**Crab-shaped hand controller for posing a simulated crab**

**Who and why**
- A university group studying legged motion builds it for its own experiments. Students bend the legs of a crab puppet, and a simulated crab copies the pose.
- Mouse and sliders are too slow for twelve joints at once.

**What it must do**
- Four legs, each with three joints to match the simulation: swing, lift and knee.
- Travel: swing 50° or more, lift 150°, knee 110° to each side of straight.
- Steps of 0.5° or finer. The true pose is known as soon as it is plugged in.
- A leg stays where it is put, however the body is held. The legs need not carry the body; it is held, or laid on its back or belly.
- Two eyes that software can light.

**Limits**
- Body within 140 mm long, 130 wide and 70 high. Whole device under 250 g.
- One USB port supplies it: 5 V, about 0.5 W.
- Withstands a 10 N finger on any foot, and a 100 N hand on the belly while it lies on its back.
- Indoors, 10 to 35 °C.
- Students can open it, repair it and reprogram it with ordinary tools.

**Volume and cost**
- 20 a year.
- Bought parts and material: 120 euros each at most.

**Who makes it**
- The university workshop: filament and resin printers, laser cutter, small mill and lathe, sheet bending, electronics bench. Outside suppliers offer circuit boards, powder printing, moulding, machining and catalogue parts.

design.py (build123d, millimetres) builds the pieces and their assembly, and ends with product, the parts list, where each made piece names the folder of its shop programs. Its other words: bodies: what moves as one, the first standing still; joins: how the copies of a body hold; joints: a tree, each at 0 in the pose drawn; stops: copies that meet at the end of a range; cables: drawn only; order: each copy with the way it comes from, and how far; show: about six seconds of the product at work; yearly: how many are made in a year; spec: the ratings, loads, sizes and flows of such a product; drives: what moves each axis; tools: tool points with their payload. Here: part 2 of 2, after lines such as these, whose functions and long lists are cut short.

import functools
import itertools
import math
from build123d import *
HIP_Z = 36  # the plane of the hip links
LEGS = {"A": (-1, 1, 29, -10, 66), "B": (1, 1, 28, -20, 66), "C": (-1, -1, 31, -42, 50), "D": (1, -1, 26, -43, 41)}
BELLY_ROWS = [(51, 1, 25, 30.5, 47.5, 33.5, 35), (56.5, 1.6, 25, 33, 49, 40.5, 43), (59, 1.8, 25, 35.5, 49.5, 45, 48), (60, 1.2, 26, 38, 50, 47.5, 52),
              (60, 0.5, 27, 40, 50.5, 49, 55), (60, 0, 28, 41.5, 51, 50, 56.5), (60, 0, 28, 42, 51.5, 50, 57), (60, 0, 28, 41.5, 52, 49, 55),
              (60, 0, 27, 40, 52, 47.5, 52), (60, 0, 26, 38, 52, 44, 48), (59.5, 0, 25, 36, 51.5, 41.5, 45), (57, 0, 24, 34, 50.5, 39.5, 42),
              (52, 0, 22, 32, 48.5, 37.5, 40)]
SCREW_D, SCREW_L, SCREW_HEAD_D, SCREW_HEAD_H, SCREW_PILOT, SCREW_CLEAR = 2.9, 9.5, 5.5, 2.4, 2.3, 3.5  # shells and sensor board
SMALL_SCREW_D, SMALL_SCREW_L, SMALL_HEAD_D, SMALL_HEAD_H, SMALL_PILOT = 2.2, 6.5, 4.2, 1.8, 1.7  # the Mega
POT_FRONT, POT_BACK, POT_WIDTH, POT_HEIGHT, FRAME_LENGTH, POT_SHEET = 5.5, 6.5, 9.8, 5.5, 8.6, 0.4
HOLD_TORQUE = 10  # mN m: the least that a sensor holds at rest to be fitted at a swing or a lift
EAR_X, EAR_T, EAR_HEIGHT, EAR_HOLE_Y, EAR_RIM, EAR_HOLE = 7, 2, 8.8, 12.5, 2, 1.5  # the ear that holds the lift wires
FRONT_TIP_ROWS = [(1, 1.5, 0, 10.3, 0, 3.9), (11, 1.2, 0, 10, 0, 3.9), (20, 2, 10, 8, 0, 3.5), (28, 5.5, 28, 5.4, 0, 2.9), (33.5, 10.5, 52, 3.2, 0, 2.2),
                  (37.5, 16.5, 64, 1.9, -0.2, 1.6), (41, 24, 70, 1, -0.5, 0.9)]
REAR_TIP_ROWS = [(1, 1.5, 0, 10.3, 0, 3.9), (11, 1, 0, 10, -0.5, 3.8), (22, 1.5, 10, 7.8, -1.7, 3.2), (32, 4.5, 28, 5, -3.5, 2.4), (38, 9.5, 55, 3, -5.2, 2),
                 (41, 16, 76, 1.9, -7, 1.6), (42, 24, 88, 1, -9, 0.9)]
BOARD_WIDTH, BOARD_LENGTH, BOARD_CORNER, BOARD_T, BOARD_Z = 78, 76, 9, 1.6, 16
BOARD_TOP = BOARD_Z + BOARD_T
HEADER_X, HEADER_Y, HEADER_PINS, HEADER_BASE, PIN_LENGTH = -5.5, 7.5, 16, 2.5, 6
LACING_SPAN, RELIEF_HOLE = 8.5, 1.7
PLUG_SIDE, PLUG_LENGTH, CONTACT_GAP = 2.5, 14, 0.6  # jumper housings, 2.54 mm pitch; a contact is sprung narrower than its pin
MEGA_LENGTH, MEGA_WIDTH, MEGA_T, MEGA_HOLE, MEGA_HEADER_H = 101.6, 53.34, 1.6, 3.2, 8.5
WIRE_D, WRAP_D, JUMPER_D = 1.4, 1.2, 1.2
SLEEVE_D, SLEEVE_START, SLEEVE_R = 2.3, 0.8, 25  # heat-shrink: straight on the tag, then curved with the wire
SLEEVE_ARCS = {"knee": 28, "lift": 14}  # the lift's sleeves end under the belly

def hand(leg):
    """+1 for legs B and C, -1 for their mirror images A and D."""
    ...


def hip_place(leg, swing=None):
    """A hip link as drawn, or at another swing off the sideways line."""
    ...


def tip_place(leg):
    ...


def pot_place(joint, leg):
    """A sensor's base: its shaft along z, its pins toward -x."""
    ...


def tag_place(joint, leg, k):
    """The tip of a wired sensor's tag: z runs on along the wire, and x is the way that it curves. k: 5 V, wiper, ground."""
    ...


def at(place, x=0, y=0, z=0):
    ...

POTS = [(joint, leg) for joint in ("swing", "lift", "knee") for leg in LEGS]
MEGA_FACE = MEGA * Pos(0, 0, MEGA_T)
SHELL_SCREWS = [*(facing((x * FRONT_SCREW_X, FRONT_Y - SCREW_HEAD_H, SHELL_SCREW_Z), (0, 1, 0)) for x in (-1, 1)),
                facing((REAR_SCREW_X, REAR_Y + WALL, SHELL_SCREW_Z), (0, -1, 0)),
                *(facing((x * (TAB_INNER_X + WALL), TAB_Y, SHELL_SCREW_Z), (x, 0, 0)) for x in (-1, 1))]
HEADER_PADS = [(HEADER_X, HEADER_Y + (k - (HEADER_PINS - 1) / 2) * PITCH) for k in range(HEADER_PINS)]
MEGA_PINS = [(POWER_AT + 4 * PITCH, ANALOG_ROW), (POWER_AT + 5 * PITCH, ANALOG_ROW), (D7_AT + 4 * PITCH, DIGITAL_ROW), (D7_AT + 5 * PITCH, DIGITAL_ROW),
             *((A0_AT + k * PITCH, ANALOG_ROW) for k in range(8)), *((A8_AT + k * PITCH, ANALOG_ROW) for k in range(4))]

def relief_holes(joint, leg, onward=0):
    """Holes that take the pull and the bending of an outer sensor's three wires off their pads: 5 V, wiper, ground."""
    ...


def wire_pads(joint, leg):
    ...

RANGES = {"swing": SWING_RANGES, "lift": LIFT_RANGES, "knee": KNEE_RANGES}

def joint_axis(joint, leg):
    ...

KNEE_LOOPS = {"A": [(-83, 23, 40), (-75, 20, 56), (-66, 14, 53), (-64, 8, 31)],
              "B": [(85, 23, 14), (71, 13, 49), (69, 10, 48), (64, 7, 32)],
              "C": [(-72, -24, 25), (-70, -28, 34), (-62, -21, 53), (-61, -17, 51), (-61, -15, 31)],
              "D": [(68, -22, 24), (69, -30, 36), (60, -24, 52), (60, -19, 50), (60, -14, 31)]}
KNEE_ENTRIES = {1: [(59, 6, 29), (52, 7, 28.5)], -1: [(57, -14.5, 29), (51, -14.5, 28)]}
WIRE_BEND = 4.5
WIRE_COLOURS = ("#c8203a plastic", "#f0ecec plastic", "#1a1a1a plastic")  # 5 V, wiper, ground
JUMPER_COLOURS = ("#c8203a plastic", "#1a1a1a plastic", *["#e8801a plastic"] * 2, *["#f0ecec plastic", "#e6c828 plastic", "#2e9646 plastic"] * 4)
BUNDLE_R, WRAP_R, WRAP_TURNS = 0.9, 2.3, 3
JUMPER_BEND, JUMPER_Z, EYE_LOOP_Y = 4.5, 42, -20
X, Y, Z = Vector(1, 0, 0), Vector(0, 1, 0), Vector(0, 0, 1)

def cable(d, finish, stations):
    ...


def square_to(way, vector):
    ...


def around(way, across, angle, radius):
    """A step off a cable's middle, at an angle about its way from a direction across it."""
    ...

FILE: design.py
def carried(ways, first):
    """A direction across a cable at each of its ways, carried along from the first without twist."""
    across = [square_to(ways[0], first)]
    for a, b in zip(ways, ways[1:]):
        across.append(across[-1] - (a + b) * across[-1].dot(b) / (1 + a.dot(b)))
    return across


def through_sleeve(body, joint, leg, k):
    """A wire's first two stations: on the tag that it is soldered to, and where it leaves the sleeve."""
    tag = tag_place(joint, leg, k)
    mouth = tag * Pos(SLEEVE_R, 0, 0) * Rot(0, SLEEVE_ARCS[joint], 0) * Pos(-SLEEVE_R, 0, 0)
    return [(body, place.position, place.z_axis.direction) for place in (tag, mouth)]


def laced(joint, leg, k):
    """A wire's last stations: down through its relief hole, round under the board and up into its pad."""
    hole, pad = (Vector(*spots(joint, leg)[k], BOARD_Z) for spots in (relief_holes, wire_pads))
    way = [(hole + Z * BOARD_T, -Z), (hole, -Z), ((hole + pad - Z * LACING_SPAN) / 2, pad - hole), (pad, Z)]
    return [("body", point, along) for point, along in way]


def lift_wires(leg):
    """They are held in the hip link's ear, so that the tags carry nothing, and reach the board in an arch that lets the hip swing"""
    hip, out, r = hip_place(leg), Y * LEGS[leg][1], WIRE_BEND
    for k, (colour, (x, y)) in enumerate(zip(WIRE_COLOURS, relief_holes("lift", leg))):
        sleeve = through_sleeve(f"hip {leg}", "lift", leg, k)
        z = sleeve[1][1].Z
        ear = [(f"hip {leg}", at(hip, EAR_X + face * EAR_T / 2, -hand(leg) * EAR_HOLE_Y, z - HIP_Z), -hip.x_axis.direction) for face in (1, -1)]
        arch = [("body", Vector(x, y, z) + out * r, -out), ("body", Vector(x, y, z - r), -Z)]
        yield cable(WIRE_D, colour, [*sleeve, *ear, *arch, *laced("lift", leg, k)])


def knee_wires(leg):
    """They hang in a free loop, come in beside the side tab and turn down into their relief holes."""
    (side, end), loop, r = LEGS[leg][:2], [Vector(p) for p in KNEE_LOOPS[leg]], WIRE_BEND
    entry, holes = [Vector(side * x, y, z) for x, y, z in KNEE_ENTRIES[end]], [Vector(hole) for hole in relief_holes("knee", leg)]
    out = (Vector(entry[-1].X, entry[-1].Y) - holes[1]).normalized()
    over_holes = [hole + Z * (BOARD_TOP + r) + out * r for hole in holes]
    starts = [through_sleeve(f"tip {leg}", "knee", leg, k) for k in range(3)]
    line = [starts[1][1][1], *loop, *entry, over_holes[1]]
    ways = [((b - a) / (b - a).dot(b - a) + (c - b) / (c - b).dot(c - b)).normalized() for a, b, c in zip(line, line[1:], line[2:])]
    # the bundle twists from the order of the tags to that of the holes
    across = carried([starts[1][1][2], *ways], starts[0][1][1] - line[0])[1:]
    twist = across[-1].get_signed_angle(square_to(ways[-1], holes[0] - holes[1]), ways[-1]) / (len(ways) - 1)
    bodies = [*[f"middle {leg}"] * len(loop), *["body"] * len(entry)]
    for k, colour in enumerate(WIRE_COLOURS):
        bundle = [(body, line[i + 1] + around(ways[i], across[i], 30 - 120 * k + i * twist, BUNDLE_R), ways[i]) for i, body in enumerate(bodies)]
        yield cable(WIRE_D, colour, [*starts[k], *bundle, ("body", over_holes[k], -out), *laced("knee", leg, k)])
    # a short blue wire is wound round the loop
    middle, count = Spline(loop, tangents=ways[:len(loop)]), 4 * WRAP_TURNS
    ways = [middle % (i / count) for i in range(count + 1)]
    yield cable(WRAP_D, "#3c56a8 plastic", [(bodies[0], middle @ (i / count) + around(way, spoke, 90 * i, WRAP_R),
                                             way * middle.length / count + around(way, spoke, 90 * i + 90, WRAP_R * math.pi / 2))
                                            for i, (way, spoke) in enumerate(zip(ways, carried(ways, across[0])))])


def jumpers():
    """Each leaves the Mega toward the dome and lies in a spare loop, so that the shells can be opened"""
    r = JUMPER_BEND
    for n, ((x, y), pin, colour) in enumerate(zip(HEADER_PADS, MEGA_PINS, JUMPER_COLOURS)):
        plug, socket = at(MEGA_FACE, *pin, MEGA_HEADER_H + PLUG_LENGTH), Vector(x, y, BOARD_TOP + HEADER_BASE + PLUG_LENGTH)
        if plug.X < 0:  # supply and wipers curl across the body
            up, down = Vector(plug.X + 2 * r, (plug.Y + y) / 2, plug.Z), Vector(x + 4 * r, y, plug.Z)
            way = [((plug + up) / 2 - Z * r, up - plug), (up, Z), (Vector(up.X, y, socket.Z), Z), (Vector(x, y, JUMPER_Z), X), (Vector(x + 2 * r, y, JUMPER_Z), X),
                   (Vector(down.X, y, socket.Z), -Z), (down, -Z), (down - X * r - Z * r, -X), (down - X * 2 * r, Z), (socket + X * 2 * r, Z), (socket + X * r + Z * r, -X)]
        else:  # the eyes' two loop to the rear, one round the other
            up, wide = plug - X * 2 * r, r + (n - 2) * JUMPER_D
            turn = Vector(up.X, EYE_LOOP_Y, JUMPER_Z - r)
            way = [((plug + up) / 2 - Z * r, -X), (up, Z), (Vector(up.X, up.Y, turn.Z + wide - r), Z), (Vector(up.X, up.Y - r, turn.Z + wide), -Y),
                   (turn + Z * wide, -Y), (turn - Y * wide, -Z), (turn - Z * wide, Y), (Vector(up.X, y - r, turn.Z - wide), Y),
                   (Vector(up.X - r, y, turn.Z - wide), -X), (socket + X * r + Z * r, -X)]
        yield cable(JUMPER_D, colour, [("body", point, along) for point, along in ((plug, -Z), *way, (socket, -Z))])


def cables():
    return [*(wire for leg in LEGS for wire in (*lift_wires(leg), *knee_wires(leg))), *jumpers()]


# ================================================================ product
def copies(name, count):
    return [f"{name}-{k + 1}" for k in range(count)]


def link(kind, leg):
    """The copy of a hip, middle or tip link on a leg; diagonal legs share some."""
    shared = next((pair for pair in {"Hip": ("AD", "BC"), "Middle": ("AD",), "Tip": ()}[kind] if leg in pair), leg)
    return f"{kind} link {shared}-{shared.index(leg) + 1}"


def pot(part, joint, leg):
    return f"Potentiometer {part}-{POTS.index((joint, leg)) + 1}"


def pot_body(joint, leg):
    """A sensor's housing, frame and three terminals."""
    terminal, first = ("pin", 3 * POTS.index((joint, leg))) if joint == "swing" else ("tag", 3 * POTS[4:].index((joint, leg)))
    return [pot("housing", joint, leg), pot("frame", joint, leg), *(f"Potentiometer {terminal}-{first + k}" for k in (1, 2, 3))]


def sleeves(joint, leg):
    name = "Heat-shrink sleeve" if joint == "knee" else "Short heat-shrink sleeve"
    return [f"{name}-{3 * list(LEGS).index(leg) + k}" for k in (1, 2, 3)]


def whole_pot(joint, leg):
    return [*pot_body(joint, leg), pot("shaft", joint, leg)]


def xyz(vector):
    return [round(v, 4) for v in vector]


def printed(name, finish):
    return {name: {"folder": name.lower().replace(" ", "_"), "material": "PLA", "finish": finish}}


def foot(leg):
    x, z, _, _, y, _ = (FRONT_TIP_ROWS if LEGS[leg][1] > 0 else REAR_TIP_ROWS)[-1]
    return at(tip_place(leg), x, y * hand(leg), z)


def hinge(joint, leg):
    on, moves = {"swing": ("body", f"hip {leg}"), "lift": (f"hip {leg}", f"middle {leg}"), "knee": (f"middle {leg}", f"tip {leg}")}[joint]
    return {"name": f"{joint} {leg}", "type": "hinge", "on": on, "moves": moves, "at": xyz(at(pot_place(joint, leg), z=POT_HEIGHT + 1)),
            "axis": xyz(joint_axis(joint, leg)), "range": list(RANGES[joint][leg]), "lifted": joint != "swing",
            "holds_by": [pot("frame", joint, leg), pot("shaft", joint, leg)],
            **({"after": {f"knee {leg}": LEGS[leg][3] - LEGS[leg][4]}} if joint == "lift" else {})}


def stops(joint, leg):
    meeting = {"swing": ([link("Hip", leg), "Bottom shell-1"],) * 2,
               "lift": ([link("Middle", leg), "Top shell-1"], [link("Middle", leg), "Bottom shell-1"]),
               "knee": ([link("Tip", leg), link("Middle", leg)],) * 2}[joint]
    return [{"joint": f"{joint} {leg}", "at": angle, "between": pair} for angle, pair in zip(RANGES[joint][leg], meeting)]


def leg_steps(leg):
    """A sensor is wired and sleeved first; the lift's wires are drawn through the ear as it goes into its seat."""
    along = pot_place("lift", leg).z_axis.direction
    wired = [{"group": f"{joint} sensor {leg}", "steps": [{"put": whole_pot(joint, leg)}, *(
        {"put": [name], "from": xyz(tag_place(joint, leg, 1).z_axis.direction), "travel": 6} for name in sleeves(joint, leg))]} for joint in ("lift", "knee")]
    return [*wired,
            {"group": f"tip {leg}", "steps": [{"put": [link("Tip", leg)]}, {"put": [f"@knee sensor {leg}"], "from": xyz(-along), "travel": 35}]},
            {"group": f"leg {leg}", "steps": [{"put": [link("Hip", leg)]}, {"put": [f"@lift sensor {leg}"], "from": xyz(-along), "travel": 35},
                                              {"put": [link("Middle", leg)], "from": xyz(along), "travel": 30},
                                              {"put": [f"@tip {leg}"], "from": xyz(-along), "travel": 30}]}]


def pose(**angles):
    """One angle for each leg, A to D, of the joints named."""
    return {f"{joint} {leg}": angle for joint, four in angles.items() for leg, angle in zip(LEGS, four)}


RED, WHITE, UP, DOWN = "#e63214 plastic", "#dedacf plastic", [0, 0, 1], [0, 0, -1]
POT = ("rotary potentiometer PTV09A-4030F-B103, 10k linear 5 V, 30 mm flatted shaft, turning torque 2 to 20 mNm, "
       f"selected to hold {HOLD_TORQUE} mNm or more for swing and lift")
ARDUINO = "Arduino Mega 2560 R3 controller board, USB 5 V 0.4 W"
MEGA_PARTS = ["Mega board-1", *copies("Mega header", 5), "Mega long header-1", "Mega end header-1", "Mega USB socket-1", "Mega power jack-1",
              "Mega processor-1", *copies("Mega capacitor", 2)]
PLUGGED_IN = [1, 1, 4, 4, *[2] * 8, *[3] * 4]  # the Mega header that takes each jumper

product = {
    "name": "3D printed crab-shaped controller",
    "yearly": 20,
    "pieces": {
        **printed("Top shell", RED), **printed("Bottom shell", WHITE),
        **printed("Hip link AD", WHITE), **printed("Hip link BC", WHITE),
        **printed("Middle link AD", RED), **printed("Middle link B", RED), **printed("Middle link C", RED),
        **printed("Tip link A", RED), **printed("Tip link B", RED), **printed("Tip link C", RED), **printed("Tip link D", RED),
        "Sensor board": {"folder": "sensor_board", "material": "FR4", "finish": "green plastic"},
        "Potentiometer housing": {"bought": POT, "material": "PBT-GF30", "finish": "#3458a8 plastic", "grams": 0.8},
        "Potentiometer frame": {"bought": POT, "material": "steel DC01", "finish": "zinc steel", "grams": 0.7},
        "Potentiometer shaft": {"bought": POT, "material": "PBT-GF30", "finish": "black plastic", "grams": 1.1},
        "Potentiometer pin": {"bought": POT, "material": "brass C260", "finish": "zinc steel"},
        "Potentiometer tag": {"bought": POT, "material": "brass C260", "finish": "zinc steel"},
        "Heat-shrink sleeve": {"bought": "heat-shrink sleeve 2.4 mm, polyolefin, 16 long", "material": "TPE", "finish": "#d42a3c rubber"},
        "Short heat-shrink sleeve": {"bought": "heat-shrink sleeve 2.4 mm, polyolefin, 10 long", "material": "TPE", "finish": "#d42a3c rubber"},
        "Pin header": {"bought": "pin header 1x16, 2.54 mm pitch", "material": "PBT-GF30", "finish": "black plastic", "grams": 1},
        "Eye LED": {"bought": "leaded 5 mm lamp (LED), white, 3 V 20 mA", "material": "PC", "finish": "clear", "grams": 0.3},
        "Jumper socket": {"bought": "jumper wire's female connector, 2.54 mm", "material": "PA6", "finish": "black plastic", "grams": 0.2},
        "Jumper plug": {"bought": "jumper wire's male connector, 2.54 mm", "material": "PA6", "finish": "black plastic", "grams": 0.2},
        "Mega board": {"bought": ARDUINO, "material": "FR4", "finish": "#0b6e8f plastic", "grams": 21},
        "Mega header": {"bought": ARDUINO, "material": "PBT-GF30", "finish": "black plastic", "grams": 0.9},
        "Mega long header": {"bought": ARDUINO, "material": "PBT-GF30", "finish": "black plastic", "grams": 1.1},
        "Mega end header": {"bought": ARDUINO, "material": "PBT-GF30", "finish": "black plastic", "grams": 3.6},
        "Mega USB socket": {"bought": ARDUINO, "material": "brass C260", "finish": "zinc steel", "grams": 3.7},
        "Mega power jack": {"bought": ARDUINO, "material": "PBT-GF30", "finish": "black plastic", "grams": 1.7},
        "Mega processor": {"bought": ARDUINO, "material": "bakelite", "finish": "black plastic", "grams": 0.6},
        "Mega capacitor": {"bought": ARDUINO, "material": "aluminium 1050-H14", "finish": "aluminium", "grams": 0.4},
        "Shell screw": {"bought": f"TAPPING {SCREW_D}x{SCREW_L}"},  # five close the shells, four hold the sensor board in the top shell
        "Mega screw": {"bought": f"TAPPING {SMALL_SCREW_D}x{SMALL_SCREW_L}"},
    },
    "bodies": {
        "body": ["Top shell-1", "Bottom shell-1"],
        **{f"hip {leg}": [link("Hip", leg), pot("shaft", "swing", leg), *pot_body("lift", leg), *sleeves("lift", leg)] for leg in LEGS},
        **{f"middle {leg}": [link("Middle", leg), pot("shaft", "lift", leg), pot("shaft", "knee", leg)] for leg in LEGS},
        **{f"tip {leg}": [link("Tip", leg), *pot_body("knee", leg), *sleeves("knee", leg)] for leg in LEGS},
    },
    "joins": [
        # A dab of hot-melt keeps each sensor in its seat and each link on its shaft. Cheeks and flats take the torque, bores and journals the tilt.
        *([link(kind, leg), pot(part, joint, leg), "glue"] for leg in LEGS for kind, part, joint in (
            ("Hip", "shaft", "swing"), ("Hip", "frame", "lift"), ("Middle", "shaft", "lift"), ("Middle", "shaft", "knee"), ("Tip", "frame", "knee"))),
        *([part, "Sensor board-1", "solder"] for leg in LEGS for part in pot_body("swing", leg)[1:]),
        *([part, "Sensor board-1", "solder"] for part in ("Pin header-1", *copies("Eye LED", 2))),
        *([*pair, "press"] for joint, leg in POTS[4:] for pair in zip(sleeves(joint, leg), pot_body(joint, leg)[2:][::hand(leg)])),
        *([socket, "Pin header-1", "press"] for socket in copies("Jumper socket", HEADER_PINS)),
        *([plug, f"Mega header-{n}", "press"] for plug, n in zip(copies("Jumper plug", HEADER_PINS), PLUGGED_IN)),
        *([part, MEGA_PARTS[0], "solder"] for part in MEGA_PARTS[1:]),
        ["Mega board-1", "Bottom shell-1", "snap"],  # the clips hold it while its screws go in
    ],
    # Each joint is held by the greased bush and the wiper inside its sensor, which drag with 2 to 20 mN m as sold.
    # Swing and lift take only sensors that hold HOLD_TORQUE, so that a stretched leg stays set however the body is held; the knees take the rest.
    # The legs carry themselves, not the body: it is held in the hand, or lies on its back or belly.
    "joints": [hinge(*joint) for joint in POTS],
    "drives": [],  # it has no motors: a hand moves every axis, and the sensors' friction holds it
    "tools": [{"on": link("Tip", leg), "at": xyz(foot(leg)), "payload_kg": 0} for leg in LEGS],
    "stops": [stop for joint in POTS for stop in stops(*joint)],
    # One rail: 5 V from the computer through the Mega's USB socket and its resettable 500 mA fuse; about 100 mA are drawn.
    # 5 V and ground reach the sensor board by jumpers 1 and 2, and from there all twelve sensors (0.5 mA each).
    # Swing sensors: soldered to the board. Lift and knee sensors: three wires each, red 5 V, white wiper, black ground.
    # Wipers: jumpers 5 to 16 to A0 to A11. Eyes: PWM pins 3 and 2 by jumpers 3 and 4, through 220 ohms (9 mA each).
    "cables": cables(),
    "order": [
        # The sensors are sorted first: one whose shaft holds a level, weighted arm of HOLD_TORQUE for a minute, each way, goes to a swing or a lift.
        *(step for leg in LEGS for step in leg_steps(leg)),
        # The legs go on, and their wires are laced and soldered, while both sides of the board can be reached.
        {"group": "sensors", "steps": [{"put": ["Sensor board-1"]}, {"put": ["Pin header-1", *copies("Eye LED", 2)], "from": UP, "travel": 15},
                                       *({"put": whole_pot("swing", leg), "from": UP, "travel": 15} for leg in LEGS),
                                       *({"put": [f"@leg {leg}"], "from": UP, "travel": 50} for leg in LEGS)]},
        {"group": "belly", "steps": [{"put": ["Bottom shell-1"]}, {"put": MEGA_PARTS, "from": DOWN, "travel": 40},
                                     {"put": copies("Mega screw", 4), "from": DOWN, "travel": 30},
                                     {"put": copies("Jumper plug", HEADER_PINS)[::2], "from": DOWN, "travel": 20},
                                     {"put": copies("Jumper plug", HEADER_PINS)[1::2], "from": DOWN, "travel": 20}]},
        {"put": ["Top shell-1"]},
        {"put": ["@sensors"], "path": [[0, -4, 0], [0, 0, 70]]},
        {"put": copies("Shell screw", 9)[5:], "from": UP, "travel": 40},
        {"put": copies("Jumper socket", HEADER_PINS)[::2], "from": UP, "travel": 30},
        {"put": copies("Jumper socket", HEADER_PINS)[1::2], "from": UP, "travel": 30},
        {"put": ["@belly"], "from": UP, "travel": 50},
        *({"put": [name], "from": xyz(place.z_axis.direction), "travel": 20} for name, place in zip(copies("Shell screw", 5), SHELL_SCREWS)),
    ],
    "show": [
        {"light": True, "seconds": 0.3},
        {"move": pose(swing=(0, 0, 0, 0), lift=(15, 25, 48, 48), knee=(-65, -75, -80, -72)), "seconds": 1.1},
        {"move": pose(swing=(20, -30, 18, -25), lift=(-25, 55, 75, 10), knee=(-20, -50, -55, -25)), "seconds": 1.1},
        {"move": pose(swing=(-30, 20, -25, 20), lift=(45, -15, 10, 75), knee=(-40, -30, -30, -50)), "seconds": 1.2},
        {"move": pose(swing=(20, -30, 18, -25), lift=(-25, 55, 75, 10), knee=(-20, -50, -55, -25)), "seconds": 1.2},
        {"move": pose(swing=(0, 0, 0, 0), lift=(0, 0, 0, 0), knee=(0, 0, 0, 0)), "seconds": 1.1},
    ],
    "spec": {"grams": 225, "volts": 5, "watts": 0.5,
             "loads": [*({"on": link("Tip", leg), "newtons": 10, "way": xyz(joint_axis("knee", leg)), "at": xyz(foot(leg))} for leg in LEGS),
                       {"on": "Bottom shell-1", "newtons": 100, "way": DOWN, "at": [0, 0, max(row[0] for row in BELLY_ROWS)]}]},
}
